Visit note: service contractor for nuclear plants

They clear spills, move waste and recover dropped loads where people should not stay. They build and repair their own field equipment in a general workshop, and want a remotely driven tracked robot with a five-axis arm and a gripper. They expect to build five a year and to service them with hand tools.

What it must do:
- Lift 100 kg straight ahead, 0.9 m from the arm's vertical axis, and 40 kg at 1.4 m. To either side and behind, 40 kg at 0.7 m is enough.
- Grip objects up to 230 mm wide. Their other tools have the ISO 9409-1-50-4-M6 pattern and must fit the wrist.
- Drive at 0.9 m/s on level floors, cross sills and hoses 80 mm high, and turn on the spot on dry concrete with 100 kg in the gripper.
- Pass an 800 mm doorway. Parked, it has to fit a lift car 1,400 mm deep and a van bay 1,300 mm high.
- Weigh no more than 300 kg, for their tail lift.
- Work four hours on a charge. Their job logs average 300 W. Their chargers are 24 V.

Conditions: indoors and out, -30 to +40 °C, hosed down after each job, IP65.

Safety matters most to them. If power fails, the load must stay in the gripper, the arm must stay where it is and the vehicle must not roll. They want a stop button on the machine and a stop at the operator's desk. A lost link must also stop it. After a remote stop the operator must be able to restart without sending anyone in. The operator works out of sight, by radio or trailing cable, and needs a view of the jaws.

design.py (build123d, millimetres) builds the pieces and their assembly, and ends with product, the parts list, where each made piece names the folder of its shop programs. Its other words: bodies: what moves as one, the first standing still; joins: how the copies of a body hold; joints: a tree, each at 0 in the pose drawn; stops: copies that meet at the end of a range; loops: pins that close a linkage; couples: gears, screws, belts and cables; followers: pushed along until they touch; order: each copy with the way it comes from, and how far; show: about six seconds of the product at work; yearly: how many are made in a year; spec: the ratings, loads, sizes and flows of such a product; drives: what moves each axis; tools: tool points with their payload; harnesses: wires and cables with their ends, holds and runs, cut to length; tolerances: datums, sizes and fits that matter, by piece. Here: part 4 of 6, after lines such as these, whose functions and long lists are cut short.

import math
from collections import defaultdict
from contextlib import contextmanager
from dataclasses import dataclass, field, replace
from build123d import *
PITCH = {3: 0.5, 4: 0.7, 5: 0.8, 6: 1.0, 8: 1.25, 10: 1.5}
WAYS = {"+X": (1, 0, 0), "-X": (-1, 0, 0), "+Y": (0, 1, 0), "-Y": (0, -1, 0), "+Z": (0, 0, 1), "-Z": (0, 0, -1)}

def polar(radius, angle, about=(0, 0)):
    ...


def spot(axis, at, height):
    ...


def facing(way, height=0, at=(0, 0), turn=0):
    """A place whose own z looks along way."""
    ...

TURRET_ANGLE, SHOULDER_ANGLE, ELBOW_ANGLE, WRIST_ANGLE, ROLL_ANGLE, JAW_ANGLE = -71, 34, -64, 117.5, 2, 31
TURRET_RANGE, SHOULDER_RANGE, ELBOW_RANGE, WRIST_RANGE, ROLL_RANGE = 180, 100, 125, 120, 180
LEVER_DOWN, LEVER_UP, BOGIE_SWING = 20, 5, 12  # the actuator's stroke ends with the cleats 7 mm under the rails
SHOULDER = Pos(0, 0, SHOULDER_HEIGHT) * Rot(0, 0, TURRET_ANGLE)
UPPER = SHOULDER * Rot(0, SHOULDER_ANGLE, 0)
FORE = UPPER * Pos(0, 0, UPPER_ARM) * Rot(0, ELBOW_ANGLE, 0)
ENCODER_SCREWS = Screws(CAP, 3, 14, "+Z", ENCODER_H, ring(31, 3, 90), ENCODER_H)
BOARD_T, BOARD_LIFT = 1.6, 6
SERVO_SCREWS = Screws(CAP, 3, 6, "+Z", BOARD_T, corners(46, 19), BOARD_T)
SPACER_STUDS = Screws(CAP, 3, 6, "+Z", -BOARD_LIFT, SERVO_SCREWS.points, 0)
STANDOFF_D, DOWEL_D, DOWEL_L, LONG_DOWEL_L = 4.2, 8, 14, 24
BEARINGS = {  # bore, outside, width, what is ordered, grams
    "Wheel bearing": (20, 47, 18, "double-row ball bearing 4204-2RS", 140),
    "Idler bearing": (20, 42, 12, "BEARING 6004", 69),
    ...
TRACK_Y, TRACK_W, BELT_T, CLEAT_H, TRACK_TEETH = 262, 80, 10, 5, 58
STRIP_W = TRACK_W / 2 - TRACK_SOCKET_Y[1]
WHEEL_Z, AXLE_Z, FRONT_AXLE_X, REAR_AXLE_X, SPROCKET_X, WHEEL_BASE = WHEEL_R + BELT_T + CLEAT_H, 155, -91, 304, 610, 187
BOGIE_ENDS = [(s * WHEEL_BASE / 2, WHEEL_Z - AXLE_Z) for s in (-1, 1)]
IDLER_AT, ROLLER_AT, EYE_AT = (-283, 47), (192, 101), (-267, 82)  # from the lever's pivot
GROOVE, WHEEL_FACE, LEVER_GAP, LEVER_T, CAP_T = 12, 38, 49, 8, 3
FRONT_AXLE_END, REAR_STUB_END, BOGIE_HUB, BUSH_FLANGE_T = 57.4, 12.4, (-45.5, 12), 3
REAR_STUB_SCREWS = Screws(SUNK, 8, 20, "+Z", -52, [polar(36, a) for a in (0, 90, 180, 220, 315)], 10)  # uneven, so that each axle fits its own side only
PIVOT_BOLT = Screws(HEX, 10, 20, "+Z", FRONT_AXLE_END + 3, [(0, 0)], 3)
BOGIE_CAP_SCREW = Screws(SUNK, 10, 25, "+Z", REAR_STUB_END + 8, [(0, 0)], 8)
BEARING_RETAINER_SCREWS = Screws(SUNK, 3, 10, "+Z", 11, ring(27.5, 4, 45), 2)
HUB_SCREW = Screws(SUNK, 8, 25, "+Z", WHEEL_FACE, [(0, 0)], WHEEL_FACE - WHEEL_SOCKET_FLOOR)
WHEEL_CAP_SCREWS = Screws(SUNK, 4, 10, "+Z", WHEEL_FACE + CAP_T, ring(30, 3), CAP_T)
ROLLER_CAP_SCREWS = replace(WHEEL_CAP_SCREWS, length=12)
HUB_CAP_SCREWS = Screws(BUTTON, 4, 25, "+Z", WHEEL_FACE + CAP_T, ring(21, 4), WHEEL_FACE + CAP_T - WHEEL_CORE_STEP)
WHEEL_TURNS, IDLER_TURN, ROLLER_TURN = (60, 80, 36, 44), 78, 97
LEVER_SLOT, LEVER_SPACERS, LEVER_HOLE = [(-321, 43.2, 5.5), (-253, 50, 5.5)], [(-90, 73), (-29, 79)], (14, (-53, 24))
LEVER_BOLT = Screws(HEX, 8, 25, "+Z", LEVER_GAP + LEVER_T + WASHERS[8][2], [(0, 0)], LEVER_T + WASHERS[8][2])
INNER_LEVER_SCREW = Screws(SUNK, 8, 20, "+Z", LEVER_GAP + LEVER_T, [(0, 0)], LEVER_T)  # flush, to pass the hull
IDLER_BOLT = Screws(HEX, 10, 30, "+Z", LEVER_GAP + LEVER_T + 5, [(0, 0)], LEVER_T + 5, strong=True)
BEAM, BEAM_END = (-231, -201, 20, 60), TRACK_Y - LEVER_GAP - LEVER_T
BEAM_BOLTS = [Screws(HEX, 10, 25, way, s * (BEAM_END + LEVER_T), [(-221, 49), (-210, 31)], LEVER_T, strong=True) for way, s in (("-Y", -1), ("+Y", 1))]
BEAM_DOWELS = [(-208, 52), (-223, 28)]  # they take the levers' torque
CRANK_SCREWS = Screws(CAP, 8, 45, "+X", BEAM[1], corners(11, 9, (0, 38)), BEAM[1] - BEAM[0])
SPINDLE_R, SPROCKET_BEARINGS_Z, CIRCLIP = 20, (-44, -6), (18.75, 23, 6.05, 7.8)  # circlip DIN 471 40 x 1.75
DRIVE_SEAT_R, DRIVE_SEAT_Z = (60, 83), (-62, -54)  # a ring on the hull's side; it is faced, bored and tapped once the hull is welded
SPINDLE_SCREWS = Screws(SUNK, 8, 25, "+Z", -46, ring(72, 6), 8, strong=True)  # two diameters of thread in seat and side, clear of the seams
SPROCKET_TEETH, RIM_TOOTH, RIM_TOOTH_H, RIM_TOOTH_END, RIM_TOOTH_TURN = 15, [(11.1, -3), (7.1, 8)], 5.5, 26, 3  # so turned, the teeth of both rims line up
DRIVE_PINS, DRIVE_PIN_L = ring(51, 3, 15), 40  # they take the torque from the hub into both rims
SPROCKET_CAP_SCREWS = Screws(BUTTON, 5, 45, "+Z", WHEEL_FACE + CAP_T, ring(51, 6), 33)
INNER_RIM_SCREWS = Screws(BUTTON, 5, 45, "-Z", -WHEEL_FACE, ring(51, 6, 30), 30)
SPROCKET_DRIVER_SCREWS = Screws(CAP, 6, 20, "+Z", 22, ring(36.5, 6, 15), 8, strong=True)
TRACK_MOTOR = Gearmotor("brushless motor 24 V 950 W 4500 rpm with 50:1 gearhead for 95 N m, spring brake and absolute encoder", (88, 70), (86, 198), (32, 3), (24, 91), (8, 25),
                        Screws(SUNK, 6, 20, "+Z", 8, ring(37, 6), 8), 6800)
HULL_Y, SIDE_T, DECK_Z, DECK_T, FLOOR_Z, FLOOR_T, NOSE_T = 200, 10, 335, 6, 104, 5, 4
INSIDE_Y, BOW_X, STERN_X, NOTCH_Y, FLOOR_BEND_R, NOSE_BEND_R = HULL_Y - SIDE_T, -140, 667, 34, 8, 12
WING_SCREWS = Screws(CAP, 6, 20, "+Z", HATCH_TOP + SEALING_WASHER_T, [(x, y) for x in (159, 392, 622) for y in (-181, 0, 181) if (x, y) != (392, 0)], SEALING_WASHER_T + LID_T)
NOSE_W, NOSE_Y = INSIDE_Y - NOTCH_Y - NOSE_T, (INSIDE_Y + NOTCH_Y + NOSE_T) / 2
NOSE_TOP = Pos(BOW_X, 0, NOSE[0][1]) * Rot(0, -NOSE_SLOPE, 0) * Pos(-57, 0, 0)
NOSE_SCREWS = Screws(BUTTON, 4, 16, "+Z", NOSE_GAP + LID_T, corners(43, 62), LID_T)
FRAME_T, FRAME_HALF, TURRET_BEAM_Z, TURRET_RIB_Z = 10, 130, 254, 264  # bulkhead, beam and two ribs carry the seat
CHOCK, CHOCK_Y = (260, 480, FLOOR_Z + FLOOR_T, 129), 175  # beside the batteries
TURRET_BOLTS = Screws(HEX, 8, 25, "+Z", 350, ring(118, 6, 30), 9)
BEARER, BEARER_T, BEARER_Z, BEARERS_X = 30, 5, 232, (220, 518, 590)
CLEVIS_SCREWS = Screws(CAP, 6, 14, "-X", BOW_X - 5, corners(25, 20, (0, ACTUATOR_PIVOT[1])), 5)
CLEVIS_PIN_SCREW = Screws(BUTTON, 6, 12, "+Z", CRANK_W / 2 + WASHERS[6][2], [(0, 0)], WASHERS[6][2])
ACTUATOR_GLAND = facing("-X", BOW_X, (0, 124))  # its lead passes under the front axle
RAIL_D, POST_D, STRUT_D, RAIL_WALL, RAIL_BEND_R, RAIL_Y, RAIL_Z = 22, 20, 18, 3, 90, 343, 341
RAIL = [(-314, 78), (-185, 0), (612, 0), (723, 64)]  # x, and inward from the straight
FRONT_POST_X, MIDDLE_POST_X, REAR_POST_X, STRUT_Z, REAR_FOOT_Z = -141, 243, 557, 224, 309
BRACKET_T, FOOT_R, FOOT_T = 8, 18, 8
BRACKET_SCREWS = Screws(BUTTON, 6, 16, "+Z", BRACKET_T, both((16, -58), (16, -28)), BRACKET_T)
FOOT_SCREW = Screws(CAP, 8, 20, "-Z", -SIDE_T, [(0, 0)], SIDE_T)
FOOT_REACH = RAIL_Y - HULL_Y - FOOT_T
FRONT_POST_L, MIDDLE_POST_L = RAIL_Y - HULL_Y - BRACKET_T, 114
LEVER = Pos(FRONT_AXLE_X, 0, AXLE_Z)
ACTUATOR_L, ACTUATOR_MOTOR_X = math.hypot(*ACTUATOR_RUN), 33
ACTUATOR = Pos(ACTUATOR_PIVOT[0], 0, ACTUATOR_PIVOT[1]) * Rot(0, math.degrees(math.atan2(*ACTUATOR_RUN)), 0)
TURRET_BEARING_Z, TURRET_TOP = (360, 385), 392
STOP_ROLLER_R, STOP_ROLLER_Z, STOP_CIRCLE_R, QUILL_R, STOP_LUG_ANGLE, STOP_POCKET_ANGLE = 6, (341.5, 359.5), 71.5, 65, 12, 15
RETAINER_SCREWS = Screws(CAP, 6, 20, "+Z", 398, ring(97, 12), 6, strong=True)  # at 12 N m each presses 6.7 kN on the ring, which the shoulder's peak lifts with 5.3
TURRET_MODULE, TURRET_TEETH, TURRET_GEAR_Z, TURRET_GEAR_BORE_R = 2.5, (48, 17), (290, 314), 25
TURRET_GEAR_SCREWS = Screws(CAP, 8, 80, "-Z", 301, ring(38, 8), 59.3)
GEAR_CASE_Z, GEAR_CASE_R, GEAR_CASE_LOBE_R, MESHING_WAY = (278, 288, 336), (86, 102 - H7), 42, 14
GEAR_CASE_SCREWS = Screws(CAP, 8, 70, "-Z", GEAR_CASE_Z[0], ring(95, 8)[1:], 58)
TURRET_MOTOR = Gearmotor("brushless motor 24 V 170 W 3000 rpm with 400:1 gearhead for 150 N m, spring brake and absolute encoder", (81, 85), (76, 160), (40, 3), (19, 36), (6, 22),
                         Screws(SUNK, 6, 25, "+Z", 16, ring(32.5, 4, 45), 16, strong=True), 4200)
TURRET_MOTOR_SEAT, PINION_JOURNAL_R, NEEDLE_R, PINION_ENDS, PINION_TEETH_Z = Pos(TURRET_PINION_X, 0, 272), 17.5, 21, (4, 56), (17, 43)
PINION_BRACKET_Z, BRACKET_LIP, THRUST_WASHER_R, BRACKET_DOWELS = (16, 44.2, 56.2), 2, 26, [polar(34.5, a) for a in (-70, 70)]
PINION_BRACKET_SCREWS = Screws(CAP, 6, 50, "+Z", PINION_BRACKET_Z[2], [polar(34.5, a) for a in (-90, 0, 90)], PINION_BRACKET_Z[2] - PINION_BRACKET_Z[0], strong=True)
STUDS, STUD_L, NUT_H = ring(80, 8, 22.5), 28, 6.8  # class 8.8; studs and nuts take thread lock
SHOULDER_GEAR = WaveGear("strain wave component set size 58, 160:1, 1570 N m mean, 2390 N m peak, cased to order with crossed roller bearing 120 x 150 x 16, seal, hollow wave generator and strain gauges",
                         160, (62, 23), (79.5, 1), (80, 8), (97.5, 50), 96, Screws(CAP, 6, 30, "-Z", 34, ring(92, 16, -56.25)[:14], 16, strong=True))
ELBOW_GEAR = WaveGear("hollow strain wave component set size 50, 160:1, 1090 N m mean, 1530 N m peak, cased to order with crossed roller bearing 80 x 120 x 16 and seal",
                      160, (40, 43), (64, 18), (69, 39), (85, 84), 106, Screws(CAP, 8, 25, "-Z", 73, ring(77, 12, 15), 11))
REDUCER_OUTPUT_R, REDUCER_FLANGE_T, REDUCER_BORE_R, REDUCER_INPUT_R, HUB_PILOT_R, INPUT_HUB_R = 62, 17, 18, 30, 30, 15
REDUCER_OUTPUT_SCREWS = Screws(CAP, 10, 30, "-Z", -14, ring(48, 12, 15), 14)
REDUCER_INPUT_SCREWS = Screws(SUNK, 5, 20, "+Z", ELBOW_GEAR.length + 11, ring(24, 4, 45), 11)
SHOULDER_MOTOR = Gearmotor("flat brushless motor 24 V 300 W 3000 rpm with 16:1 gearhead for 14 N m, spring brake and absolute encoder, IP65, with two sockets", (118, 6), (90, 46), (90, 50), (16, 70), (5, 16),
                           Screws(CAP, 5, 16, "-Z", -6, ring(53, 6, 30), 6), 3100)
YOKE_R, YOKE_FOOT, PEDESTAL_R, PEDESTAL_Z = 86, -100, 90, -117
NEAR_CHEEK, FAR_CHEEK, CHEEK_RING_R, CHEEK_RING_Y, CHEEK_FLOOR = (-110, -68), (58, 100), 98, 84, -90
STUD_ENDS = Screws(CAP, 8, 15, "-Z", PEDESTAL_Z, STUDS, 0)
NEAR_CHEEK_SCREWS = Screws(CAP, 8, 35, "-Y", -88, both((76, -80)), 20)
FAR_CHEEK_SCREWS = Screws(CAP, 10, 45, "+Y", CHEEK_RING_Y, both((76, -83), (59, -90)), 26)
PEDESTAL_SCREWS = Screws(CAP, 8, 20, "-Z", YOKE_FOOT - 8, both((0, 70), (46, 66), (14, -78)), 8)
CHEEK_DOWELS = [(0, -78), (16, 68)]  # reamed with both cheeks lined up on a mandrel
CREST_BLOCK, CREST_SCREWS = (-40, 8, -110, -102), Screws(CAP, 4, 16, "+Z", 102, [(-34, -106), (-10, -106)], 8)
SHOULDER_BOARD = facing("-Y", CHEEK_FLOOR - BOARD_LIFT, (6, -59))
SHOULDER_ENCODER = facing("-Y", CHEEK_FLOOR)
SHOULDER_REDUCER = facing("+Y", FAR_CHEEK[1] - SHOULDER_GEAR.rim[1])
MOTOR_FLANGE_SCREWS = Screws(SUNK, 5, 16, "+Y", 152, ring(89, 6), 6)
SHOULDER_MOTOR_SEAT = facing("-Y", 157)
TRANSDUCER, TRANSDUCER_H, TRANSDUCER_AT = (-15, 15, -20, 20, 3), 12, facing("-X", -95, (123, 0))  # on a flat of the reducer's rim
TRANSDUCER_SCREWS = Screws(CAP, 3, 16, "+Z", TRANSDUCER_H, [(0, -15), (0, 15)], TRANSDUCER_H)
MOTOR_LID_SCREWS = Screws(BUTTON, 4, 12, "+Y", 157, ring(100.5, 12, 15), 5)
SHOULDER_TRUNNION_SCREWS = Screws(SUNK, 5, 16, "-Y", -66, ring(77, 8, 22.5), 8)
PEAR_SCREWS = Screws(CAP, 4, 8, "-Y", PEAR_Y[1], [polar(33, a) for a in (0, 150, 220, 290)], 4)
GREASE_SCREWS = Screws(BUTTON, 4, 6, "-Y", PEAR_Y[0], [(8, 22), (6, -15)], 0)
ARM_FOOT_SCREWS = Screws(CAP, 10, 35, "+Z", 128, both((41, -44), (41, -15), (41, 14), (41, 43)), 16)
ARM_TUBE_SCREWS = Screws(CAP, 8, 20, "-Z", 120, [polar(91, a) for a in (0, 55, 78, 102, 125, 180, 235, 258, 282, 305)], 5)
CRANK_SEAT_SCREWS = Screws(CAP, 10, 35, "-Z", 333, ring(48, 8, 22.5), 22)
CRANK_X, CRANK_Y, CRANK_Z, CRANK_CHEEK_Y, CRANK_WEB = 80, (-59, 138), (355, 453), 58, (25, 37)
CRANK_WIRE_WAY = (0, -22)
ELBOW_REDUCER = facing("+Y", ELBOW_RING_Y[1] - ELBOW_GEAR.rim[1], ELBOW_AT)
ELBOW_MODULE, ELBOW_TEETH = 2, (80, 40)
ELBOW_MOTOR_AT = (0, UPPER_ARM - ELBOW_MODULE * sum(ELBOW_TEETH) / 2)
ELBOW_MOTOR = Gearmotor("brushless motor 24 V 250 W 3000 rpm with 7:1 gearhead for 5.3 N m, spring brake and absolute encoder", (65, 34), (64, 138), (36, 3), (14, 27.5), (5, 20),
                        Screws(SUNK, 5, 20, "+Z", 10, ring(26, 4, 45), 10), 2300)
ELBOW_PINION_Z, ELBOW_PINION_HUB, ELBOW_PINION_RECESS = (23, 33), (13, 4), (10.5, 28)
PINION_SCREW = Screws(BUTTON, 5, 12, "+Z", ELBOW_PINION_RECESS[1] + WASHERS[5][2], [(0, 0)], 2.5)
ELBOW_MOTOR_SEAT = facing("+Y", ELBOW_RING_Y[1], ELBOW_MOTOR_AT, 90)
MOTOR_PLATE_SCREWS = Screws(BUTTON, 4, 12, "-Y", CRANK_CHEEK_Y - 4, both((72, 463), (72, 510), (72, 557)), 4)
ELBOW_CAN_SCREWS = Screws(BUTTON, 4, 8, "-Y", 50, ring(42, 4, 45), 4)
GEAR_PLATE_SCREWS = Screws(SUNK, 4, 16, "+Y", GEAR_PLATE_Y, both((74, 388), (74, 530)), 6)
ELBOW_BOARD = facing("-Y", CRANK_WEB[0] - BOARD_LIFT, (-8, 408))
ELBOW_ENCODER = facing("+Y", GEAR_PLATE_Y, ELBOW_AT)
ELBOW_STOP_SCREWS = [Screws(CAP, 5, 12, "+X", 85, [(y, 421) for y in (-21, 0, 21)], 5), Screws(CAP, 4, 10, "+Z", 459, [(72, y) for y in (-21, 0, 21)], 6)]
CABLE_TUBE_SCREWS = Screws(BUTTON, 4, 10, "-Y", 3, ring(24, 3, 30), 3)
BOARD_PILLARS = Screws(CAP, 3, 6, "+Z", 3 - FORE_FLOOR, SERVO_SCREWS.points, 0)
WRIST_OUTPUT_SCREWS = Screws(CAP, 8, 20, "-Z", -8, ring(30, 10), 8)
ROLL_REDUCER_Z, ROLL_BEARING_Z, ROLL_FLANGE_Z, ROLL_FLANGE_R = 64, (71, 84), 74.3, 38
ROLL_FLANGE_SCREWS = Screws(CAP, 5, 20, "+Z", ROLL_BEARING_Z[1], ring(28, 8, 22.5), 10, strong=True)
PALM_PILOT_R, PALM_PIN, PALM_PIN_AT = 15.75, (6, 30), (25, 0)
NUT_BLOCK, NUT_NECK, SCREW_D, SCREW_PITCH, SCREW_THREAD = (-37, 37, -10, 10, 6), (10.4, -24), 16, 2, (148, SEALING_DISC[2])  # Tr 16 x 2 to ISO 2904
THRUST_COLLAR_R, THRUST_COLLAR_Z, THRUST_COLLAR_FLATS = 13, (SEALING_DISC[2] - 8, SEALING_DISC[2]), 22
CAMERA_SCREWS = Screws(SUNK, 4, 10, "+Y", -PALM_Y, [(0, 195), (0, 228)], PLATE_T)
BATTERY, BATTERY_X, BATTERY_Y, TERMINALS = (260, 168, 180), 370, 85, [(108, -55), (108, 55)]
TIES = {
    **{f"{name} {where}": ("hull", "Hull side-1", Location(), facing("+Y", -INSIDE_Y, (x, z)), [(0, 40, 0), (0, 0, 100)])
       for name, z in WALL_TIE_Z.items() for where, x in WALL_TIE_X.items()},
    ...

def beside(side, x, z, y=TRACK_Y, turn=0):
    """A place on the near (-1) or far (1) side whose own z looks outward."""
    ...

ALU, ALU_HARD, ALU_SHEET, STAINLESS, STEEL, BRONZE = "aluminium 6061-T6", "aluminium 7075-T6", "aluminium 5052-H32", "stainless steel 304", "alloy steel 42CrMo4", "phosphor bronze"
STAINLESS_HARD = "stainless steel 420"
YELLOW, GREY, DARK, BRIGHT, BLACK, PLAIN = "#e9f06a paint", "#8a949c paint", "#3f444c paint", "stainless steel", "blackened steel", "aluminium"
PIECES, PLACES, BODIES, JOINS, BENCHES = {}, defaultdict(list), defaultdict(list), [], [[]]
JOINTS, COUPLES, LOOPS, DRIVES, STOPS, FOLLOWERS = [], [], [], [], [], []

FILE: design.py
SERVOS, MOTORS, SENSORS = {}, {}, {}  # (copy, place) of what the wiring reaches
STUCK = {}  # the copy of each tie mount
HULL = Location()


def made(material, finish, *names, **more):
    for name in names:
        PIECES[name] = {"folder": name.lower().replace(" ", "_"), "material": material, "finish": finish, **more}


def bought(name, label, grams=None, finish="steel", **more):
    PIECES[name] = {"bought": label, "finish": finish, **({"grams": grams} if grams else {}), **more}


def point(frame, *p):
    return [round(v, 4) for v in (frame * Pos(*p)).position]


def toward(frame, way):
    return [round(v, 6) for v in (frame * Pos(*WAYS.get(way, way))).position - frame.position]


def thread(d, start, end, male=False, pitch=None):
    return {"male": male, "d": d, "pitch": pitch or PITCH[d], "from": start, "to": end}


def threads(screws, depth):
    return [thread(screws.d, point(p, 0, 0, -screws.grip), point(p, 0, 0, -screws.grip - depth)) for p in screws.places]


def copy_of(name, body, place):
    PLACES[name].append(place)
    BODIES[body].append(f"{name}-{len(PLACES[name])}")
    return BODIES[body][-1]


def step(copies, frame, way="+Z", travel=60):
    """One step of the order: the copies come from way, or along a list of moves, in the axes of frame."""
    moves = {"path": [toward(frame, move) for move in way]} if isinstance(way, list) else {"from": toward(frame, way), "travel": travel}
    BENCHES[-1].append({"put": copies, **(moves if BENCHES[-1] else {})})


def put(name, body, place, way="+Z", travel=60, **joins):
    copy = copy_of(name, body, place)
    step([copy], place, way, travel)
    JOINS.extend([copy, other, how] for how, others in joins.items() for other in ([others] if isinstance(others, str) else others))
    return copy


def wind(name, body, place):
    copy = copy_of(name, body, place)
    BENCHES[-1].append({"put": [copy], "in_place": "wound"})
    return copy


def fasten(screws, body, frame=HULL, then=None):
    """then: for screws in a closed place, the further moves that lead each out, in the product's axes."""
    bought(screws.name, f"{screws.kind} M{screws.d}x{screws.length}", finish="zinc steel" if screws.high_tensile else BRIGHT)
    places = screws.at(frame).places
    copies = [copy_of(screws.name, body, p) for p in places]
    if then:
        step(copies, HULL, [tuple(toward(places[0], (0, 0, screws.length + 2))), *then])
    else:
        step(copies, places[0], "+Z", screws.length + 2)


@contextmanager
def bench(name, frame=HULL, way="+Z", travel=100):
    """What is put inside is built aside, and then goes on as one."""
    BENCHES.append([])
    yield
    steps = BENCHES.pop()
    first = not BENCHES[-1]
    BENCHES[-1].append({"group": name, "steps": steps})
    if first:
        BENCHES[-1].append({"put": ["@" + name]})
    else:
        step(["@" + name], frame, way, travel)


def unit(parts, place, way="+Z", travel=60):
    """The parts (name, body) of one bought unit go in together."""
    copies = [copy_of(name, body, place) for name, body in parts]
    step(copies, place, way, travel)
    return copies


def bearing(name, place, inner_body, outer_body, way="+Z", travel=60):
    label, grams = BEARINGS[name][3:]
    bought(name + " inner", label, 0.35 * grams)
    bought(name + " outer", label, 0.65 * grams)
    return unit([(name + " inner", inner_body), (name + " outer", outer_body)], place, way, travel)


def gearmotor(name, motor, place, body, shaft_body, turn=0):
    """Sets a gearmotor against its wall from behind, and screws it on."""
    shaft_grams = round(0.006 * motor.shaft[0] ** 2 * (motor.shaft[1] + motor.gearhead[1] / 2))
    bought(name, motor.label, motor.grams - shaft_grams, "black paint", threads=threads(motor.screws, motor.screws.length - motor.screws.grip + 2 * PITCH[motor.screws.d]))
    bought(name + " shaft", motor.label, shaft_grams)
    copies = [copy_of(name, body, place), copy_of(name + " shaft", shaft_body, place * Rot(0, 0, turn))]
    step(copies, place, "-Z", motor.shaft[1] + 120)
    fasten(motor.screws, body, place)
    MOTORS[name] = copies[0], place
    return copies


def encoder(axis, place, stator_body, rotor_body, tube):
    stator, rotor = unit([("Encoder stator", stator_body), ("Encoder rotor", rotor_body)], place, "+Z", 40)
    JOINS.append([rotor, tube, "glue"])
    fasten(ENCODER_SCREWS, stator_body, place)
    SENSORS[axis] = stator, place


def stick_ties(*names):
    for name in names:
        body, base, frame, place, way = TIES[name]
        STUCK[name] = copy_of("Tie mount", body, frame * place)
        step([STUCK[name]], frame, way, 130)
        JOINS.append([STUCK[name], base, "glue"])


def pin(name, screw, body, place):
    """A pin across y, kept in by a washer and a screw at each end."""
    put(name, body, place * facing("+Y"), travel=70)
    for way in ("+Y", "-Y"):
        put(f"Pin washer M{screw.d}", body, place * facing(way) * Pos(0, 0, screw.seat - screw.grip), travel=10)
        fasten(screw, body, place * facing(way))


def pressed(*copies):
    JOINS.extend([a, b, "press"] for a, b in zip(copies[::2], copies[1::2]))


def hinge(name, on, moves, frame, axis="+Z", **more):
    JOINTS.append({"name": name, "type": "hinge", "on": on, "moves": moves, "at": point(frame, 0, 0, 0), "axis": toward(frame, axis), **more})


def drive(joint, by, rated, peak, speed, brake=True, **more):
    DRIVES.append({"joint": joint, "by": by, "rated": rated, "peak": peak, "speed": speed, "brake": brake, **more})


bought("Encoder stator", "hollow-shaft absolute encoder 17 bit RS-485 5 V, bore 30", 70, "black plastic")
bought("Encoder rotor", "hollow-shaft absolute encoder 17 bit RS-485 5 V, bore 30", 40)
bought("Gland", "GLAND M12", finish="nickel")
bought("Sensor gland", "GLAND M12", finish="nickel")
bought("Washer M8", "ISO7089 M8", finish=BRIGHT)
bought("Pin washer M4", "washer ISO 7093 M4, 4.3 x 12 x 1", 0.8, BRIGHT)
bought("Pin washer M6", "washer ISO 7093 M6, 6.4 x 18 x 1.6", 3, BRIGHT)
made("FR4", "green", "Servo board", "Power board")


made(ALU_SHEET, YELLOW, "Hull side", "Hull floor", "Bulkhead", "Turret beam", "Turret rib", "Battery chock", "Deck", "Nose skin", "Nose wall", "Nose lid",
     "Bogie lug", "Idler cap", "Roller cap", "Hub cap", "Sprocket cap")
made(ALU, YELLOW, "Turret seat", "Axle boss", "Drive seat", "Bearer", "Lever spacer", "Axle sleeve", "Wheel cap")
made(ALU, PLAIN, "Wheel hub", "Wheel core", "Idler hub")
made(ALU_HARD, YELLOW, "Bogie", "Outer lever", "Inner lever", "Right inner lever", "Lever crank", "Actuator clevis")
made(ALU_HARD, PLAIN, "Lever beam", "Sprocket hub")
made(STEEL, "zinc steel", "Front axle", "Rear stub axle", "Right rear stub axle", "Wheel axle", "Idler axle", "Roller axle", "Clevis pin", "Sprocket spindle", "Sprocket driver")
made(STAINLESS, BRIGHT, "Rail bracket", "Rail foot", "Rail plug", "Post plug", "Pivot washer", "Bogie cap", "Idler washer", "Bearing retainer")
made(STAINLESS, "#8f8a88 metal", "Rail", "Front post", "Middle post", "Rail strut", "Rear post")
made(BRONZE, "bronze", "Bogie bush", "Lever bush", "Inner lever bush")
made("TPU", "#80806a plastic", "Tyre")
made("PA6", "#a9a274 plastic", "Perforated wheel", "Sprocket rim")
made("acetal (POM)", "#6f6c58 plastic", "Roller")
made("rubber CR", "#654a36 rubber", "Track")
bought("Track carcass", "endless rubberised polyester belting EP315, 80 x 2, 25 kN, punched", 480, "#654a36 rubber", material="rubber")
bought("Running strip", "CR rubber strip 12.5 x 6, spliced endless", 255, "#654a36 rubber", material="rubber CR")
made("foam", "black rubber", "Hatch gasket", "Nose gasket")
PIECES["Inner idler cap"] = {**PIECES["Idler cap"], "finish": "#b4bab4 paint"}
ACTUATOR_LABEL = "brushless linear actuator 24 V 150 W 8 kN, stroke 65, self-locking lead screw, with multi-turn absolute encoder"
bought("Lever actuator", ACTUATOR_LABEL, 1500, PLAIN)
bought("Lever actuator rod", ACTUATOR_LABEL, 350, BRIGHT)
bought("Circlip", "circlip DIN 471 40 x 1.75", 6, BLACK)
bought("Drive pin", f"ISO2338 {DOWEL_D}x{DRIVE_PIN_L}")
SIDES, FLIP = {-1: "left", 1: "right"}, Rot(180, 0, 0)
TYRES = defaultdict(list)  # what runs on each track
LUGS = {}  # the stops of each front bogie


def handed(name, side):
    return name if side < 0 else "Right " + name.lower()


def weld_side(side, *mates):
    """A side gets its boss, seat and lugs on the bench; the lugs are welded along their lower edge and outer end."""
    with bench(f"{SIDES[side]} hull side", HULL, (0, side, 0), 60):
        plate = put("Hull side", "hull", Pos(0, 0 if side > 0 else -HULL_Y - INSIDE_Y, 0), weld=mates)
        put("Axle boss", "hull", beside(side, FRONT_AXLE_X, AXLE_Z), "-Z", weld=plate)
        put("Drive seat", "hull", beside(side, SPROCKET_X, AXLE_Z), weld=plate)
        level, swung = (beside(-1, FRONT_AXLE_X, AXLE_Z, -side * (HULL_Y + SIDE_T / 2), turn) for turn in (0, BOGIE_SWING))
        LUGS[side] = [put("Bogie lug", "hull", at, (0, 0, way), weld=plate) for at, way in ((level * Rot(0, 180, 0), side), (swung, -side))]
    return plate


def weld_hull():
    floor = put("Hull floor", "hull", HULL)
    bulkhead = put("Bulkhead", "hull", HULL, weld=floor)
    for side in SIDES:
        put("Battery chock", "hull", Pos(0, side * CHOCK_Y, 0), weld=floor)  # along its outer side only
    sides = [weld_side(side, floor, bulkhead) for side in SIDES]
    for x, turn in zip(BEARERS_X, (0, 180, 180)):
        put("Bearer", "hull", Pos(x, 0, BEARER_Z) * Rot(0, 0, turn), travel=160, weld=sides)
    for side, plate in zip(SIDES, sides):
        skin = put("Nose skin", "hull", Pos(0, side * NOSE_Y, 0), "-X", 140, weld=[plate, bulkhead])
        put("Nose wall", "hull", Pos(0, side * (NOTCH_Y + NOSE_T / 2), 0), "-X", 140, weld=[skin, bulkhead])
    frame = [put("Turret beam", "hull", Pos(FRAME_HALF + FRAME_T / 2, 0, 0), travel=100, weld=sides)]
    for side in SIDES:
        frame.append(put("Turret rib", "hull", Pos(0, side * (FRAME_HALF + FRAME_T / 2), 0), travel=100, weld=[bulkhead, frame[0]]))
    deck = put("Deck", "hull", HULL, weld=[*sides, floor, bulkhead, *frame])
    put("Turret seat", "hull", HULL, weld=deck)


def set_rivet_nuts():
    lids = [(NOSE_SCREWS, f"Nose skin-{k}", Pos(0, side * NOSE_Y, 0) * NOSE_TOP) for k, side in enumerate(SIDES, 1)]
    for screws, sheet, frame in ((WING_SCREWS, "Deck-1", Pos(0, 0, DECK_Z)), *lids):
        copies = [copy_of(f"Rivet nut M{screws.d}", "hull", frame * Pos(*p)) for p in screws.points]
        step(copies, frame, "+Z", 25)
        JOINS.extend([copy, sheet, "crimp"] for copy in copies)


def mount_sprocket(side):
    name, seated = f"{SIDES[side]} sprocket", beside(side, SPROCKET_X, AXLE_Z, turn=90 + 90 * side)
    at = seated * Rot(0, 0, -RIM_TOOTH_TURN)
    with bench(name + " drive", seated, travel=260):
        spindle = put("Sprocket spindle", "hull", seated)
        motor = gearmotor("Track motor", TRACK_MOTOR, seated * Pos(0, 0, DRIVE_SEAT_Z[1]), "hull", name, -RIM_TOOTH_TURN)
    fasten(SPINDLE_SCREWS, "hull", seated)
    with bench(name, at):
        hub = put("Sprocket hub", name, at)
        for z, way in zip(SPROCKET_BEARINGS_Z, ("-Z", "+Z")):
            pressed(bearing("Sprocket bearing", at * Pos(0, 0, z), "hull", name, way)[1], hub)
        for p in DRIVE_PINS:
            put("Drive pin", name, at * Pos(*p, -DRIVE_PIN_L / 2), press=hub)
        rims = [put("Sprocket rim", name, at * FLIP * Rot(0, 0, 90))]
        fasten(INNER_RIM_SCREWS, name, at)
    put("Circlip", "hull", seated, snap=spindle)
    put("Sprocket driver", name, at)
    fasten(SPROCKET_DRIVER_SCREWS, name, at)
    rims.append(put("Sprocket rim", name, at))
    put("Sprocket cap", name, at)
    fasten(SPROCKET_CAP_SCREWS, name, at)
    hinge(name, "hull", name, beside(side, SPROCKET_X, AXLE_Z), (0, 0, -side))
    drive(name, motor, 95, 200, 530)
    TYRES[side].append((name, rims))


def mount_bogie(side, x, turns, tyred, stops):
    """stops: the two copies that end its swing, level and swung."""
    name, at = f"{SIDES[side]} {'front' if tyred else 'rear'} bogie", beside(side, x, AXLE_Z)
    with bench(name, at, travel=130):
        bogie = put("Bogie", name, at)
        put("Bogie bush", name, at, "-Z", 70, press=bogie)
        for k, (dx, dz) in enumerate(BOGIE_ENDS):
            wheel, centre = f"{SIDES[side]} wheel {k + (1 if tyred else 3)}", beside(side, x + dx, AXLE_Z + dz, turn=turns[k])
            inner, outer = bearing("Wheel bearing", centre * Pos(0, 0, -9), wheel, name)
            JOINS.append([outer, bogie, "glue"])
            put("Bearing retainer", name, beside(side, x + dx, AXLE_Z + dz))
            fasten(BEARING_RETAINER_SCREWS, name, beside(side, x + dx, AXLE_Z + dz))
            put("Wheel axle", wheel, centre, press=inner)
            treads = []
            for half in (centre * FLIP, centre):
                hub = put("Wheel hub" if tyred else "Wheel core", wheel, half)
                fasten(HUB_SCREW, wheel, half)
                treads.append(put("Tyre", wheel, half, glue=hub) if tyred else put("Perforated wheel", wheel, half, press=hub))
            for half in (centre,) if tyred else (centre * FLIP, centre):
                put("Wheel cap" if tyred else "Hub cap", wheel, half)
                fasten(WHEEL_CAP_SCREWS if tyred else HUB_CAP_SCREWS, wheel, half)
            hinge(wheel, name, wheel, centre, (0, 0, -side))
            TYRES[side].append((wheel, treads))
    hinge(name, "hull", name, at, (0, 0, -side if tyred else side), range=[0, BOGIE_SWING], holds_by="load")  # a bump under its middle wheel rocks it, and lifts the hull
    STOPS.extend({"joint": name, "at": angle, "between": [bogie, stop]} for angle, stop in zip((0, BOGIE_SWING), stops))


def mount_lever_wheel(side, kind, centre):
    """An idler or an upper roller, on a dead axle between the lever's plates."""
    name = f"{SIDES[side]} {kind.lower()}"
    with bench(name, centre, travel=120):
        hub = put("Idler hub" if kind == "Idler" else "Roller", name, centre)
        axle = put(kind + " axle", "levers", centre, travel=100)
        treads = [hub] if kind == "Roller" else []
        for half, cap in ((centre * FLIP, "Inner idler cap"), (centre, "Idler cap")):
            inner, outer = bearing(kind + " bearing", half * Pos(0, 0, WHEEL_FACE - BEARINGS[kind + " bearing"][2]), "levers", name)
            pressed(inner, axle, outer, hub)
            if kind == "Idler":
                treads.append(put("Tyre", name, half, glue=hub))
            put(cap if kind == "Idler" else "Roller cap", name, half)
            fasten(WHEEL_CAP_SCREWS if kind == "Idler" else ROLLER_CAP_SCREWS, name, half)
    hinge(name, "levers", name, centre, (0, 0, -side))
    TYRES[side].append((name, treads))


def on_lever(side, u=0, v=0, turn=0):
    return beside(side, FRONT_AXLE_X + u, AXLE_Z + v, turn=turn)


def bushed_lever(side, name, bush, offset):
    copy = put(name, "levers", LEVER * Pos(0, side * (TRACK_Y + offset), 0))
    put(bush, "levers", on_lever(side) * Pos(0, 0, offset), "-Z", 20, press=copy)


def mount_inner_lever(side):
    with bench(f"{SIDES[side]} inner lever", on_lever(side), travel=130):
        bushed_lever(side, handed("Inner lever", side), "Inner lever bush", -LEVER_GAP - LEVER_T / 2)
        for at in LEVER_SPACERS:
            put("Lever spacer", "levers", on_lever(side, *at))
        mount_lever_wheel(side, "Roller", on_lever(side, *ROLLER_AT, ROLLER_TURN))
        for at in (*LEVER_SPACERS, ROLLER_AT):
            fasten(INNER_LEVER_SCREW, "levers", on_lever(side, *at) * FLIP)


def mount_outer_lever(side):
    pivot = on_lever(side)
    mount_lever_wheel(side, "Idler", on_lever(side, *IDLER_AT, IDLER_TURN))
    mount_bogie(side, FRONT_AXLE_X, WHEEL_TURNS[:2], True, LUGS[side])
    put("Axle sleeve", "hull", pivot)
    with bench(f"{SIDES[side]} outer lever", pivot):
        bushed_lever(side, "Outer lever", "Lever bush", LEVER_GAP + LEVER_T / 2)
    for at in (*LEVER_SPACERS, ROLLER_AT):
        put("Washer M8", "levers", on_lever(side, *at) * Pos(0, 0, LEVER_GAP + LEVER_T), travel=10)
        fasten(LEVER_BOLT, "levers", on_lever(side, *at))
    for end in (FLIP, HULL):
        put("Idler washer", "levers", on_lever(side, *IDLER_AT) * end * Pos(0, 0, LEVER_GAP + LEVER_T))
        fasten(IDLER_BOLT, "levers", on_lever(side, *IDLER_AT) * end)
    put("Pivot washer", "hull", pivot * Pos(0, 0, FRONT_AXLE_END))
    fasten(PIVOT_BOLT, "hull", pivot)


def to_hatch(x, side=0):
    """The way out from a place inside the hull."""
    return [(0, -60 * side, 0)] * abs(side) + [(BATTERY_X - x, 0, 0), (0, 0, 300)]


def stroke(angle):
    """How far the actuator runs out when the idlers are lowered by angle."""
    eye = (LEVER * Rot(0, -angle, 0) * Pos(EYE_AT[0], 0, EYE_AT[1])).position
    return round((eye - ACTUATOR.position).length - ACTUATOR_L, 1)


def mount_actuator():
    with bench("lever beam", HULL, "-X", 200):
        beam = put("Lever beam", "levers", LEVER)
        put("Lever crank", "levers", LEVER, "-X")
        fasten(CRANK_SCREWS, "levers", LEVER)
    for bolts, side in zip(BEAM_BOLTS, (-1, 1)):
        for at in BEAM_DOWELS:
            put("Dowel", "levers", LEVER * facing(bolts.way, side * (BEAM_END - DOWEL_L / 2), at), travel=20, press=beam)  # with retaining compound
        fasten(bolts, "levers", LEVER)
    with bench("lever actuator", HULL, "+Z", 120):
        actuator = unit([("Lever actuator", "actuator"), ("Lever actuator rod", "actuator rod")], ACTUATOR)
        put("Actuator clevis", "hull", HULL, "+X")
        pin("Clevis pin", CLEVIS_PIN_SCREW, "hull", Pos(ACTUATOR.position))
    fasten(CLEVIS_SCREWS, "hull", then=[(-25, 0, 0), (0, 0, 200)])
    pin("Clevis pin", CLEVIS_PIN_SCREW, "levers", LEVER * Pos(spot("Y", EYE_AT, 0)))
    put("Gland", "hull", ACTUATOR_GLAND, travel=20)
    hinge("levers", "hull", "levers", LEVER, "-Y", range=[-LEVER_UP, LEVER_DOWN])
    hinge("actuator swing", "hull", "actuator", ACTUATOR, "-Y", range=[-20, 25])
    JOINTS.append({"name": "lever stroke", "type": "slide", "on": "actuator", "moves": "actuator rod", "at": point(ACTUATOR, 0, 0, 120),
                   "axis": toward(ACTUATOR, "+Z"), "range": [stroke(-LEVER_UP), stroke(LEVER_DOWN)]})
    LOOPS.append({"between": ["actuator rod", "levers"], "at": point(ACTUATOR, 0, 0, ACTUATOR_L), "axis": [0, 1, 0]})
    drive("lever stroke", actuator, 8000, 12000, 6, brake=False)  # its screw locks itself


def mount_rail(side):
    along = Pos(0, side * RAIL_Y, RAIL_Z) * Rot(90 + 90 * side, 0, 0)

    def post(name, start, way, *mates):
        """A post runs from start along way, and is welded to the tube that it is coped to."""
        return put(name, "hull", Plane(start, x_dir=way, z_dir=(side, 0, 0)).location, "-X", 30, weld=mates)

    with bench(f"{SIDES[side]} rail", HULL, (0, side, 0), 170):
        rail = put("Rail", "hull", along)
        front = post("Front post", (FRONT_POST_X, side * (HULL_Y + BRACKET_T), RAIL_Z), (0, side, 0), rail)
        middle = post("Middle post", (MIDDLE_POST_X, side * RAIL_Y, RAIL_Z - MIDDLE_POST_L), (0, 0, 1), rail)
        rear = post("Rear post", (REAR_POST_X, side * (HULL_Y + FOOT_T), REAR_FOOT_Z), (0, side * FOOT_REACH, RAIL_Z - REAR_FOOT_Z), rail)
        strut = post("Rail strut", (MIDDLE_POST_X, side * (HULL_Y + FOOT_T), STRUT_Z), (0, side, 0), middle)
        put("Post plug", "hull", facing("-Z", RAIL_Z - MIDDLE_POST_L, (MIDDLE_POST_X, side * RAIL_Y)), travel=20, weld=middle)
        put("Rail bracket", "hull", beside(side, FRONT_POST_X, RAIL_Z, HULL_Y), "-Z", weld=front)
        put("Rail foot", "hull", beside(side, MIDDLE_POST_X, STRUT_Z, HULL_Y), "-Z", weld=strut)
        put("Rail foot", "hull", beside(side, REAR_POST_X, REAR_FOOT_Z, HULL_Y), "-Z", weld=rear)
        for end, before in ((RAIL[0], RAIL[1]), (RAIL[-1], RAIL[-2])):
            put("Rail plug", "hull", along * Plane((*end, 0), z_dir=Vector(*end) - Vector(*before)).location, travel=20, weld=rail)
    fasten(BRACKET_SCREWS, "hull", beside(side, FRONT_POST_X, RAIL_Z, HULL_Y))
    for x, z in ((MIDDLE_POST_X, STRUT_Z), (REAR_POST_X, REAR_FOOT_Z)):
        fasten(FOOT_SCREW, "hull", beside(side, x, z, HULL_Y), to_hatch(x, side))


def mount_running_gear():
    # Retaining compound seals the axle in its bosses; the levers' frame shuts it in endwise.
    put("Front axle", "hull", beside(1, FRONT_AXLE_X, AXLE_Z, 0), travel=560, glue=["Axle boss-1", "Axle boss-2"])
    for side in SIDES:
        rear = beside(side, REAR_AXLE_X, AXLE_Z)
        put(handed("Rear stub axle", side), "hull", rear)
        fasten(replace(REAR_STUB_SCREWS, points=[(-side * u, v) for u, v in REAR_STUB_SCREWS.points]), "hull", rear)
        mount_sprocket(side)
        mount_inner_lever(side)
    mount_actuator()
    for side in SIDES:
        mount_outer_lever(side)
        mount_bogie(side, REAR_AXLE_X, WHEEL_TURNS[2:], False, [handed("Rear stub axle", side) + "-1"] * 2)
        put("Bogie cap", "hull", beside(side, REAR_AXLE_X, AXLE_Z))
        fasten(BOGIE_CAP_SCREW, "hull", beside(side, REAR_AXLE_X, AXLE_Z))
        # The endless track, with its carcass inside it, is lifted over the wheels with the idler slid back, and runs round them
        carcass, track = (wind(name, "hull", Pos(0, side * TRACK_Y, 0)) for name in ("Track carcass", "Track"))
        strips = [wind("Running strip", "hull", Pos(0, side * TRACK_Y + edge * (TRACK_W - STRIP_W) / 2, 0)) for edge in (-side, side)]
        JOINS.extend([[track, carcass, "overmould"], *([strip, carcass, "glue"] for strip in strips)])
        mount_rail(side)
        (sprocket, rims), *wheels = TYRES[side]
        COUPLES.extend({"follows": wheel, "drive": sprocket, "between": [treads[0], rims[k % 2]], "belt": strips[0] if "roller" in wheel else track}
                       for k, (wheel, treads) in enumerate(wheels))  # both rims drive; over a socket the small roller runs on the strips alone


weld_hull()
set_rivet_nuts()
mount_running_gear()
stick_ties(*(name for name in TIES if TIES[name][1].startswith("Hull")))


made(ALU, YELLOW, "Turret housing", "Side box", "Crest block", "Motor lid", "Arm foot", "Arm tube", "Crank housing", "Elbow motor can",
     "Gear plate", "Gear cover", "Elbow drum", "Forearm neck", "Drum cap", "Forearm box", "Wrist disc", "Belt case", "Wrist housing", "Wrist hood", "Roll motor can", "Nose plug")
made(ALU_HARD, YELLOW, "Turret shaft", "Saddle", "Bearing cheek", "Drive cheek", "Arm hub", "Shoulder trunnion", "Wrist face", "Gripper palm")
made(ALU_HARD, PLAIN, "Turret quill", "Turret gear case", "Pinion bracket", "Cable tube", "Wrist trunnion")
made(ALU_HARD, "#9aa2aa metal", "Inner link", "Outer link")
made(ALU_SHEET, YELLOW, "Motor flange", "Crank cover", "Motor plate", "Forearm cover", "Fork cover", "Wrist cap", "Belt lid", "Wrist lid", "Pulley cover")
made(ALU, DARK, "Reducer cap")
made(STEEL, YELLOW, "Turret retainer")
made(STEEL, GREY, "Elbow stop")
made("case-hardening steel 16MnCr5", BLACK, "Turret gear", "Turret pinion", "Elbow gear", "Elbow pinion", "Grip gear", "Grip pinion")
made(STEEL, BLACK, "Clamp ring", "Pull link")
made(STAINLESS_HARD, "#4a4f58 metal", "Jaw pad")
made(STAINLESS_HARD, BRIGHT, "Grip screw", threads=[thread(SCREW_D, [0, 0, SCREW_THREAD[0]], [0, 0, SCREW_THREAD[1]], True, SCREW_PITCH)])
made(STAINLESS_HARD, BRIGHT, "Thrust collar", threads=[thread(SCREW_D, *([0, 0, z] for z in THRUST_COLLAR_Z), False, SCREW_PITCH)])
made(BRONZE, "bronze", "Grip nut", threads=[thread(SCREW_D, [0, 0, NUT_NECK[1]], [0, 0, NUT_BLOCK[3]], False, SCREW_PITCH)])
made(STAINLESS, BRIGHT, "Service plug", "Gripper stay", "Roll flange")
made(STEEL, "zinc steel", "Link pin", "Pull pin")
made(STAINLESS, "#8b909b metal", "Gripper plate", "Nose block", "Finger")
STRAIN_WAVE_40 = "strain wave gear unit size 40, 160:1, with input shaft, crossed roller bearing and seal"
STRAIN_WAVE_25 = "strain wave gear unit size 25, 100:1, with hollow input shaft"
bought("Shoulder reducer case", SHOULDER_GEAR.label, 9100, YELLOW, threads=threads(SHOULDER_GEAR.screws, 16)
       + threads(TRANSDUCER_SCREWS.at(SHOULDER_REDUCER.inverse() * TRANSDUCER_AT), 5) + threads(MOTOR_FLANGE_SCREWS.at(SHOULDER_REDUCER.inverse()), 11.6))
bought("Shoulder reducer output", SHOULDER_GEAR.label, 2200, threads=threads(REDUCER_OUTPUT_SCREWS, 19))
bought("Shoulder reducer input", SHOULDER_GEAR.label, 130)
bought("Elbow reducer case", ELBOW_GEAR.label, 5650, YELLOW, threads=threads(ELBOW_GEAR.screws, 16.5))
bought("Elbow reducer output", ELBOW_GEAR.label, 2200, threads=threads(REDUCER_OUTPUT_SCREWS, REDUCER_FLANGE_T))
bought("Elbow reducer input", ELBOW_GEAR.label, 850, threads=threads(REDUCER_INPUT_SCREWS, 10.6))
bought("Wrist reducer case", STRAIN_WAVE_40, 3700)
bought("Wrist reducer output", STRAIN_WAVE_40, 1000, threads=threads(WRIST_OUTPUT_SCREWS, 14.5))
bought("Wrist reducer input", STRAIN_WAVE_40, 100)
bought("Roll reducer case", STRAIN_WAVE_25, 600)
bought("Roll reducer output", STRAIN_WAVE_25, 400, threads=threads(ROLL_FLANGE_SCREWS.at(Pos(0, 0, -ROLL_REDUCER_Z)), 11.6))
bought("Roll reducer input", STRAIN_WAVE_25, 60)
bought("Wrist motor pulley", "HTD 5M pulley, 24 teeth, for 15 mm", 50, PLAIN)
bought("Wrist pulley", "HTD 5M pulley, 36 teeth, for 15 mm", 120, PLAIN)
bought("Wrist belt", "toothed belt HTD 670-5M-15", 45, "black rubber", material="rubber")
bought("Roll motor pulley", "HTD 3M pulley, 18 teeth, for 9 mm", 7, PLAIN)
bought("Roll pulley", "HTD 3M pulley, 45 teeth, for 9 mm", 30, PLAIN)
bought("Roll belt", "toothed belt HTD 252-3M-9", 7, "black rubber", material="rubber")
bought("Turret seal", "rotary lip seal 138 x 156 x 5.5 NBR, turned to order", 30, "black rubber", material="rubber NBR")
bought("Wire seal", "sealing plug for a 24 mm bore and a cable of 9 to 10 mm, EPDM", 5, "black rubber", material="rubber EPDM")
bought("Pinion washer", "washer ISO 7094 M5, 5.5 x 18 x 2", 3.6, BRIGHT)
bought("Torque transducer", "torque sensor amplifier for the reducer's strain gauges, 5 V, RS-485, 0.5% of 2400 N m, IP65, with M8 socket", 30, "black plastic")
bought("Stud", f"ROD M8x{STUD_L}")
bought("Nut M8", "ISO4032 M8", finish=BRIGHT)
bought("Dowel", f"ISO2338 {DOWEL_D}x{DOWEL_L}")
bought("Long dowel", f"ISO2338 {DOWEL_D}x{LONG_DOWEL_L}")
bought("Needle bearing", "drawn cup needle bearing HK3512", 27)
bought("Stop roller", "bearing roller DIN 5402 12 x 18", 16)
bought("Thrust washer", "thrust washer AS3552", 9)
bought("Screw seal", "rotary lip seal 12 x 22 x 7 NBR", 3, "black rubber", material="rubber NBR")
bought("Collar seal", "rotary lip seal 18 x 32 x 7 NBR", 6, "black rubber", material="rubber NBR")
bought("Sealing disc", "Nilos sealing ring for bearing 30201, stainless", 2, BRIGHT)
bought("Trunnion grommet", "flanged cable bush for a 24 mm bore, EPDM", 2, "black rubber", material="rubber EPDM")
bought("Face grommet", "flanged cable bush for a 7 mm bore, EPDM", 0.3, "black rubber", material="rubber EPDM")
bought("Flange pin", "ISO2338 {}x{}".format(*PALM_PIN))
bought("Key", "parallel key DIN 6885 A 4x4x28", 3.4)
bought("Cable clamp", "triple cable clamp for 7, 7 and 4 mm cables", 3, "black plastic", material="PA6")
bought("Camera", "colour camera 24 V 3 W with two LED lamps, IP65", 160, BRIGHT, threads=threads(CAMERA_SCREWS, 6.4))
bought("Camera lens", "colour camera 24 V 3 W with two LED lamps, IP65", 5, "black plastic")
bought("Slip ring stator", "enclosed pancake slip ring 4 x 1 A, bore 76, IP65", 90, YELLOW)
bought("Slip ring rotor", "enclosed pancake slip ring 4 x 1 A, bore 76, IP65", 40, "black plastic")
bought("Camera socket", "flanged angle socket M8 4-pin", 25, BRIGHT)
for pillar_name, pillar_length in (("Board spacer", BOARD_LIFT), ("Board pillar", -BOARD_PILLARS.seat)):
    bought(pillar_name, f"hexagon spacer M3x{pillar_length} male-female", pillar_length / 4.6, "brass",
           threads=[thread(3, [0, 0, 0], [0, 0, -6], True), thread(3, [0, 0, pillar_length], [0, 0, pillar_length - 5.4])])
PIECES["Saddle"]["threads"] = threads(STUD_ENDS, 17.5)
HALF_TURN = Rot(0, 0, 180)


def travel(limit, angle):
    return [-limit - angle, limit - angle]


def servo_board(axis, body, place, studs=None, spacer="Board spacer"):
    if studs:
        step([copy_of(spacer, body, p) for p in studs.at(place).places], place)
    SERVOS[axis] = put("Servo board", body, place, travel=90), place
    fasten(SERVO_SCREWS, body, place)

def mount_turret():
    spun, motor_seat = Rot(0, 0, TURRET_ANGLE), TURRET_MOTOR_SEAT
    pinion_turn = (180 + (180 - TURRET_ANGLE * TURRET_TEETH[0]) / TURRET_TEETH[1]) % (360 / TURRET_TEETH[1])
    with bench("turret", travel=260):
        shaft = put("Turret shaft", "turret", spun)
        retainer = put("Turret retainer", "hull", HULL, "-Z")
        put("Turret seal", "hull", HULL, "-Z", press=retainer)
        inner, outer = bearing("Turret bearing", Pos(0, 0, TURRET_BEARING_Z[0]), "turret", "hull", "-Z")
        pressed(inner, shaft)
        with bench("turret housing", HULL, "-Z", 60):
            housing = put("Turret housing", "hull", HULL, press=outer)
            roller = put("Stop roller", "stop roller", Pos(STOP_CIRCLE_R, 0, 0))  # grease keeps it in its pocket until the quill is in
        fasten(RETAINER_SCREWS, "hull")
        quill = put("Turret quill", "turret", spun, "-Z")
        gear = put("Turret gear", "turret", spun, "-Z")
        fasten(TURRET_GEAR_SCREWS, "turret", spun)
        with bench("turret drive", HULL, [(MESHING_WAY, 0, 0), (0, 0, -100)]):
            case = put("Turret gear case", "hull", HULL)
            put("Needle bearing", "hull", motor_seat * Pos(0, 0, PINION_ENDS[0]), press=case)
            motor = gearmotor("Turret motor", TURRET_MOTOR, motor_seat, "hull", "turret pinion", pinion_turn)
            put("Thrust washer", "hull", motor_seat * Pos(0, 0, PINION_BRACKET_Z[0]))
            small = put("Turret pinion", "turret pinion", motor_seat * Rot(0, 0, pinion_turn))  # all open gears run in grease
            put("Thrust washer", "turret pinion", motor_seat * Pos(0, 0, PINION_TEETH_Z[1]))
            for at in BRACKET_DOWELS:
                put("Dowel", "hull", motor_seat * Pos(*at, PINION_BRACKET_Z[0] - DOWEL_D), press=case)
            with bench("pinion bracket"):
                bracket = put("Pinion bracket", "hull", motor_seat)
                put("Needle bearing", "hull", motor_seat * Pos(0, 0, PINION_BRACKET_Z[1]), "-Z", press=bracket)
            fasten(PINION_BRACKET_SCREWS, "hull", motor_seat)
        fasten(GEAR_CASE_SCREWS, "hull")
        encoder("turret", facing("-Z", GEAR_CASE_Z[0]), "hull", "turret", quill)
        stick_ties("gear case")
    fasten(TURRET_BOLTS, "hull")
    hinge("turret", "hull", "turret", Pos(0, 0, sum(TURRET_BEARING_Z) / 2), range=travel(TURRET_RANGE, TURRET_ANGLE + 180))
    hinge("stop roller", "hull", "stop roller", Pos(0, 0, sum(STOP_ROLLER_Z) / 2), range=[-STOP_POCKET_ANGLE, STOP_POCKET_ANGLE])
    STOPS.extend({"joint": "stop roller", "at": s * STOP_POCKET_ANGLE, "between": [roller, housing]} for s in (1, -1))
    FOLLOWERS.append({"joint": "stop roller", "between": [roller, quill], "pushed": True})
    hinge("turret pinion", "hull", "turret pinion", motor_seat)
    COUPLES.append({"follows": "turret pinion", "drive": "turret", "ratio": -TURRET_TEETH[0] / TURRET_TEETH[1], "between": [small, gear]})
    drive("turret", motor, 400, 600, 15)


def reducer(kind, axis, ratio, place, turn, fixed, moving, input_turn=0):
    """A bought reducer goes into its seat; its output stands at the joint's angle."""
    parts = [copy_of(kind + " case", fixed, place), copy_of(kind + " output", moving, place * Rot(0, 0, turn)),
             copy_of(kind + " input", axis + " input", place * Rot(0, 0, input_turn))]
    step(parts, place, travel=110)
    hinge(axis + " input", fixed, axis + " input", place)
    COUPLES.append({"follows": axis + " input", "drive": axis, "ratio": -ratio, "between": [parts[2], parts[1]], "unit": True})
    return parts


def mount_shoulder():
    gearing, motor_seat = SHOULDER * SHOULDER_REDUCER, SHOULDER * SHOULDER_MOTOR_SEAT
    bought("Shoulder motor", SHOULDER_MOTOR.label, 0.96 * SHOULDER_MOTOR.grams, YELLOW)
    bought("Shoulder motor shaft", SHOULDER_MOTOR.label, 0.04 * SHOULDER_MOTOR.grams)
    with bench("shoulder"):
        far = put("Drive cheek", "turret", SHOULDER)
        reducer("Shoulder reducer", "shoulder", SHOULDER_GEAR.ratio, gearing, SHOULDER_ANGLE, "turret", "upper arm")
        fasten(SHOULDER_GEAR.screws, "turret", gearing)
        put("Motor flange", "turret", SHOULDER, "+Y")
        fasten(MOTOR_FLANGE_SCREWS, "turret", SHOULDER)
        with bench("upper arm", UPPER, "-Y", 220):
            put("Arm hub", "upper arm", UPPER)
            put("Arm foot", "upper arm", UPPER)
            fasten(ARM_FOOT_SCREWS, "upper arm", UPPER)
            with bench("arm tube", UPPER):
                crank = put("Crank housing", "upper arm", UPPER)
                put("Wire seal", "upper arm", UPPER * Pos(*CRANK_WIRE_WAY, CRANK_Z[0]), "-Z", press=crank)
                put("Arm tube", "upper arm", UPPER, "-Z")
                fasten(CRANK_SEAT_SCREWS, "upper arm", UPPER)
            fasten(ARM_TUBE_SCREWS, "upper arm", UPPER)
        put("Clamp ring", "upper arm", UPPER, "-Y", 120)
        fasten(REDUCER_OUTPUT_SCREWS, "upper arm", UPPER * SHOULDER_REDUCER)
        put("Reducer cap", "upper arm", UPPER, "-Y", 120)
        fasten(PEAR_SCREWS, "upper arm", UPPER)
        fasten(GREASE_SCREWS, "upper arm", UPPER)
        trunnion = put("Shoulder trunnion", "upper arm", UPPER, "-Y")
        fasten(SHOULDER_TRUNNION_SCREWS, "upper arm", UPPER)
        put("Wire seal", "upper arm", UPPER * facing("-Y", SHOULDER_TRUNNION_SCREWS.seat), press=trunnion)
        with bench("bearing cheek", SHOULDER, "-Y", 60):
            near = put("Bearing cheek", "turret", SHOULDER)
            pressed(bearing("Shoulder bearing", SHOULDER * facing("-Y", NEAR_CHEEK[1]), "upper arm", "turret", "-Z")[1], near)
        put("Saddle", "turret", SHOULDER, "-Z")
        stick_ties("saddle")
        for screws in (FAR_CHEEK_SCREWS, NEAR_CHEEK_SCREWS, PEDESTAL_SCREWS):
            fasten(screws, "turret", SHOULDER)
        for at, cheek in zip(CHEEK_DOWELS, (near, far)):
            put("Long dowel", "turret", SHOULDER * facing("-Z", YOKE_FOOT + LONG_DOWEL_L / 2, at), press=cheek)
        step([copy_of("Stud", "turret", SHOULDER * Pos(*p, PEDESTAL_Z + STUD_L / 2)) for p in STUDS], HULL, "-Z", 20)
    for p in STUDS:  # each nut slides in between two of the retainer's screws
        angle, pitch = math.degrees(math.atan2(p[1], p[0])), 360 / len(RETAINER_SCREWS.points)
        across, out = polar(110, 90 + pitch / 2 - (angle + TURRET_ANGLE) % pitch)
        put("Nut M8", "turret", SHOULDER * Rot(0, 0, angle - 90) * Pos(0, math.hypot(*p), PEDESTAL_Z - 7 - NUT_H), [(0, 0, -7.2), (0.6 * across, 0, 0), (across, out, 0)])
    put("Torque transducer", "turret", SHOULDER * TRANSDUCER_AT)
    fasten(TRANSDUCER_SCREWS, "turret", SHOULDER * TRANSDUCER_AT)
    put("Motor lid", "turret", SHOULDER, "+Y")
    fasten(MOTOR_LID_SCREWS, "turret", SHOULDER)
    motor = [copy_of("Shoulder motor", "turret", motor_seat), copy_of("Shoulder motor shaft", "shoulder input", motor_seat * HALF_TURN)]
    step(motor, motor_seat, "-Z", 90)
    MOTORS["Shoulder motor"] = motor[0], motor_seat
    fasten(SHOULDER_MOTOR.screws, "turret", motor_seat)
    encoder("shoulder", SHOULDER * SHOULDER_ENCODER, "turret", "upper arm", trunnion)
    servo_board("shoulder", "turret", SHOULDER * SHOULDER_BOARD, SPACER_STUDS)
    put("Crest block", "turret", SHOULDER, "-Y")
    fasten(CREST_SCREWS, "turret", SHOULDER)
    hinge("shoulder", "turret", "upper arm", SHOULDER, "+Y", range=travel(SHOULDER_RANGE, SHOULDER_ANGLE))
    drive("shoulder", motor, 1500, 2390, 7)


def mount_elbow():
    gearing, motor_seat = UPPER * ELBOW_REDUCER, UPPER * ELBOW_MOTOR_SEAT
    gear_turn = 180 / ELBOW_TEETH[0]
    reducer("Elbow reducer", "elbow", ELBOW_GEAR.ratio, gearing, ELBOW_ANGLE, "upper arm", "forearm", gear_turn)
    fasten(ELBOW_GEAR.screws, "upper arm", gearing)
    motor = gearmotor("Elbow motor", ELBOW_MOTOR, motor_seat, "upper arm", "elbow pinion")
    PIECES["Elbow motor shaft"]["threads"] = threads(PINION_SCREW, 11.1)
    small = put("Elbow pinion", "elbow pinion", motor_seat)
    put("Pinion washer", "elbow pinion", motor_seat * Pos(0, 0, ELBOW_PINION_RECESS[1]), travel=10)
    fasten(PINION_SCREW, "elbow pinion", motor_seat)
    gear = put("Elbow gear", "elbow input", gearing * Rot(0, 0, gear_turn))
    fasten(REDUCER_INPUT_SCREWS, "elbow input", gearing * Rot(0, 0, gear_turn))
    put("Motor plate", "upper arm", UPPER, "-Y", 130)
    fasten(MOTOR_PLATE_SCREWS, "upper arm", UPPER)
    put("Elbow motor can", "upper arm", UPPER * Pos(0, 0, ELBOW_MOTOR_AT[1]), "-Y", 130)
    fasten(ELBOW_CAN_SCREWS, "upper arm", UPPER * Pos(0, 0, ELBOW_MOTOR_AT[1]))
    for turn in (HULL, HALF_TURN):
        put("Elbow stop", "upper arm", UPPER * turn, "+X")
        for screws in ELBOW_STOP_SCREWS:
            fasten(screws, "upper arm", UPPER * turn)
    stick_ties("web")
    put("Gear plate", "upper arm", UPPER, "+Y")
    fasten(GEAR_PLATE_SCREWS, "upper arm", UPPER)
    with bench("elbow drum", FORE, "-Y", 140):
        drum = put("Elbow drum", "forearm", FORE)
        put("Forearm neck", "forearm", FORE, weld=drum)  # TIG fillet all round
    fasten(REDUCER_OUTPUT_SCREWS, "forearm", gearing * Rot(0, 0, ELBOW_ANGLE))
    tube = put("Cable tube", "forearm", FORE, "-Y", 230)
    fasten(CABLE_TUBE_SCREWS, "forearm", FORE)
    encoder("elbow", UPPER * ELBOW_ENCODER, "upper arm", "forearm", tube)
    servo_board("elbow", "upper arm", UPPER * ELBOW_BOARD, SPACER_STUDS)
    hinge("elbow", "upper arm", "forearm", FORE, "+Y", range=travel(ELBOW_RANGE, ELBOW_ANGLE))
    hinge("elbow pinion", "upper arm", "elbow pinion", motor_seat)
    COUPLES.append({"follows": "elbow pinion", "drive": "elbow input", "ratio": -ELBOW_TEETH[0] / ELBOW_TEETH[1], "between": [small, gear]})
    drive("elbow", motor, 1090, 1530, 8)


def belt_stage(axis, body, motor_shaft, small_at, large_at):
    name = axis.capitalize()
    small = put(name + " motor pulley", axis + " motor", small_at, glue=motor_shaft)
    along = Plane(large_at.position, x_dir=small_at.position - large_at.position, z_dir=toward(large_at, "+Z")).location
    belt = wind(name + " belt", body, along)  # endless: it is looped over this pulley, and the unflanged one slides into it
    hinge(axis + " motor", body, axis + " motor", small_at)
    COUPLES.append({"follows": axis + " motor", "drive": axis + " input", "between": [small, name + " pulley-1"], "belt": belt})
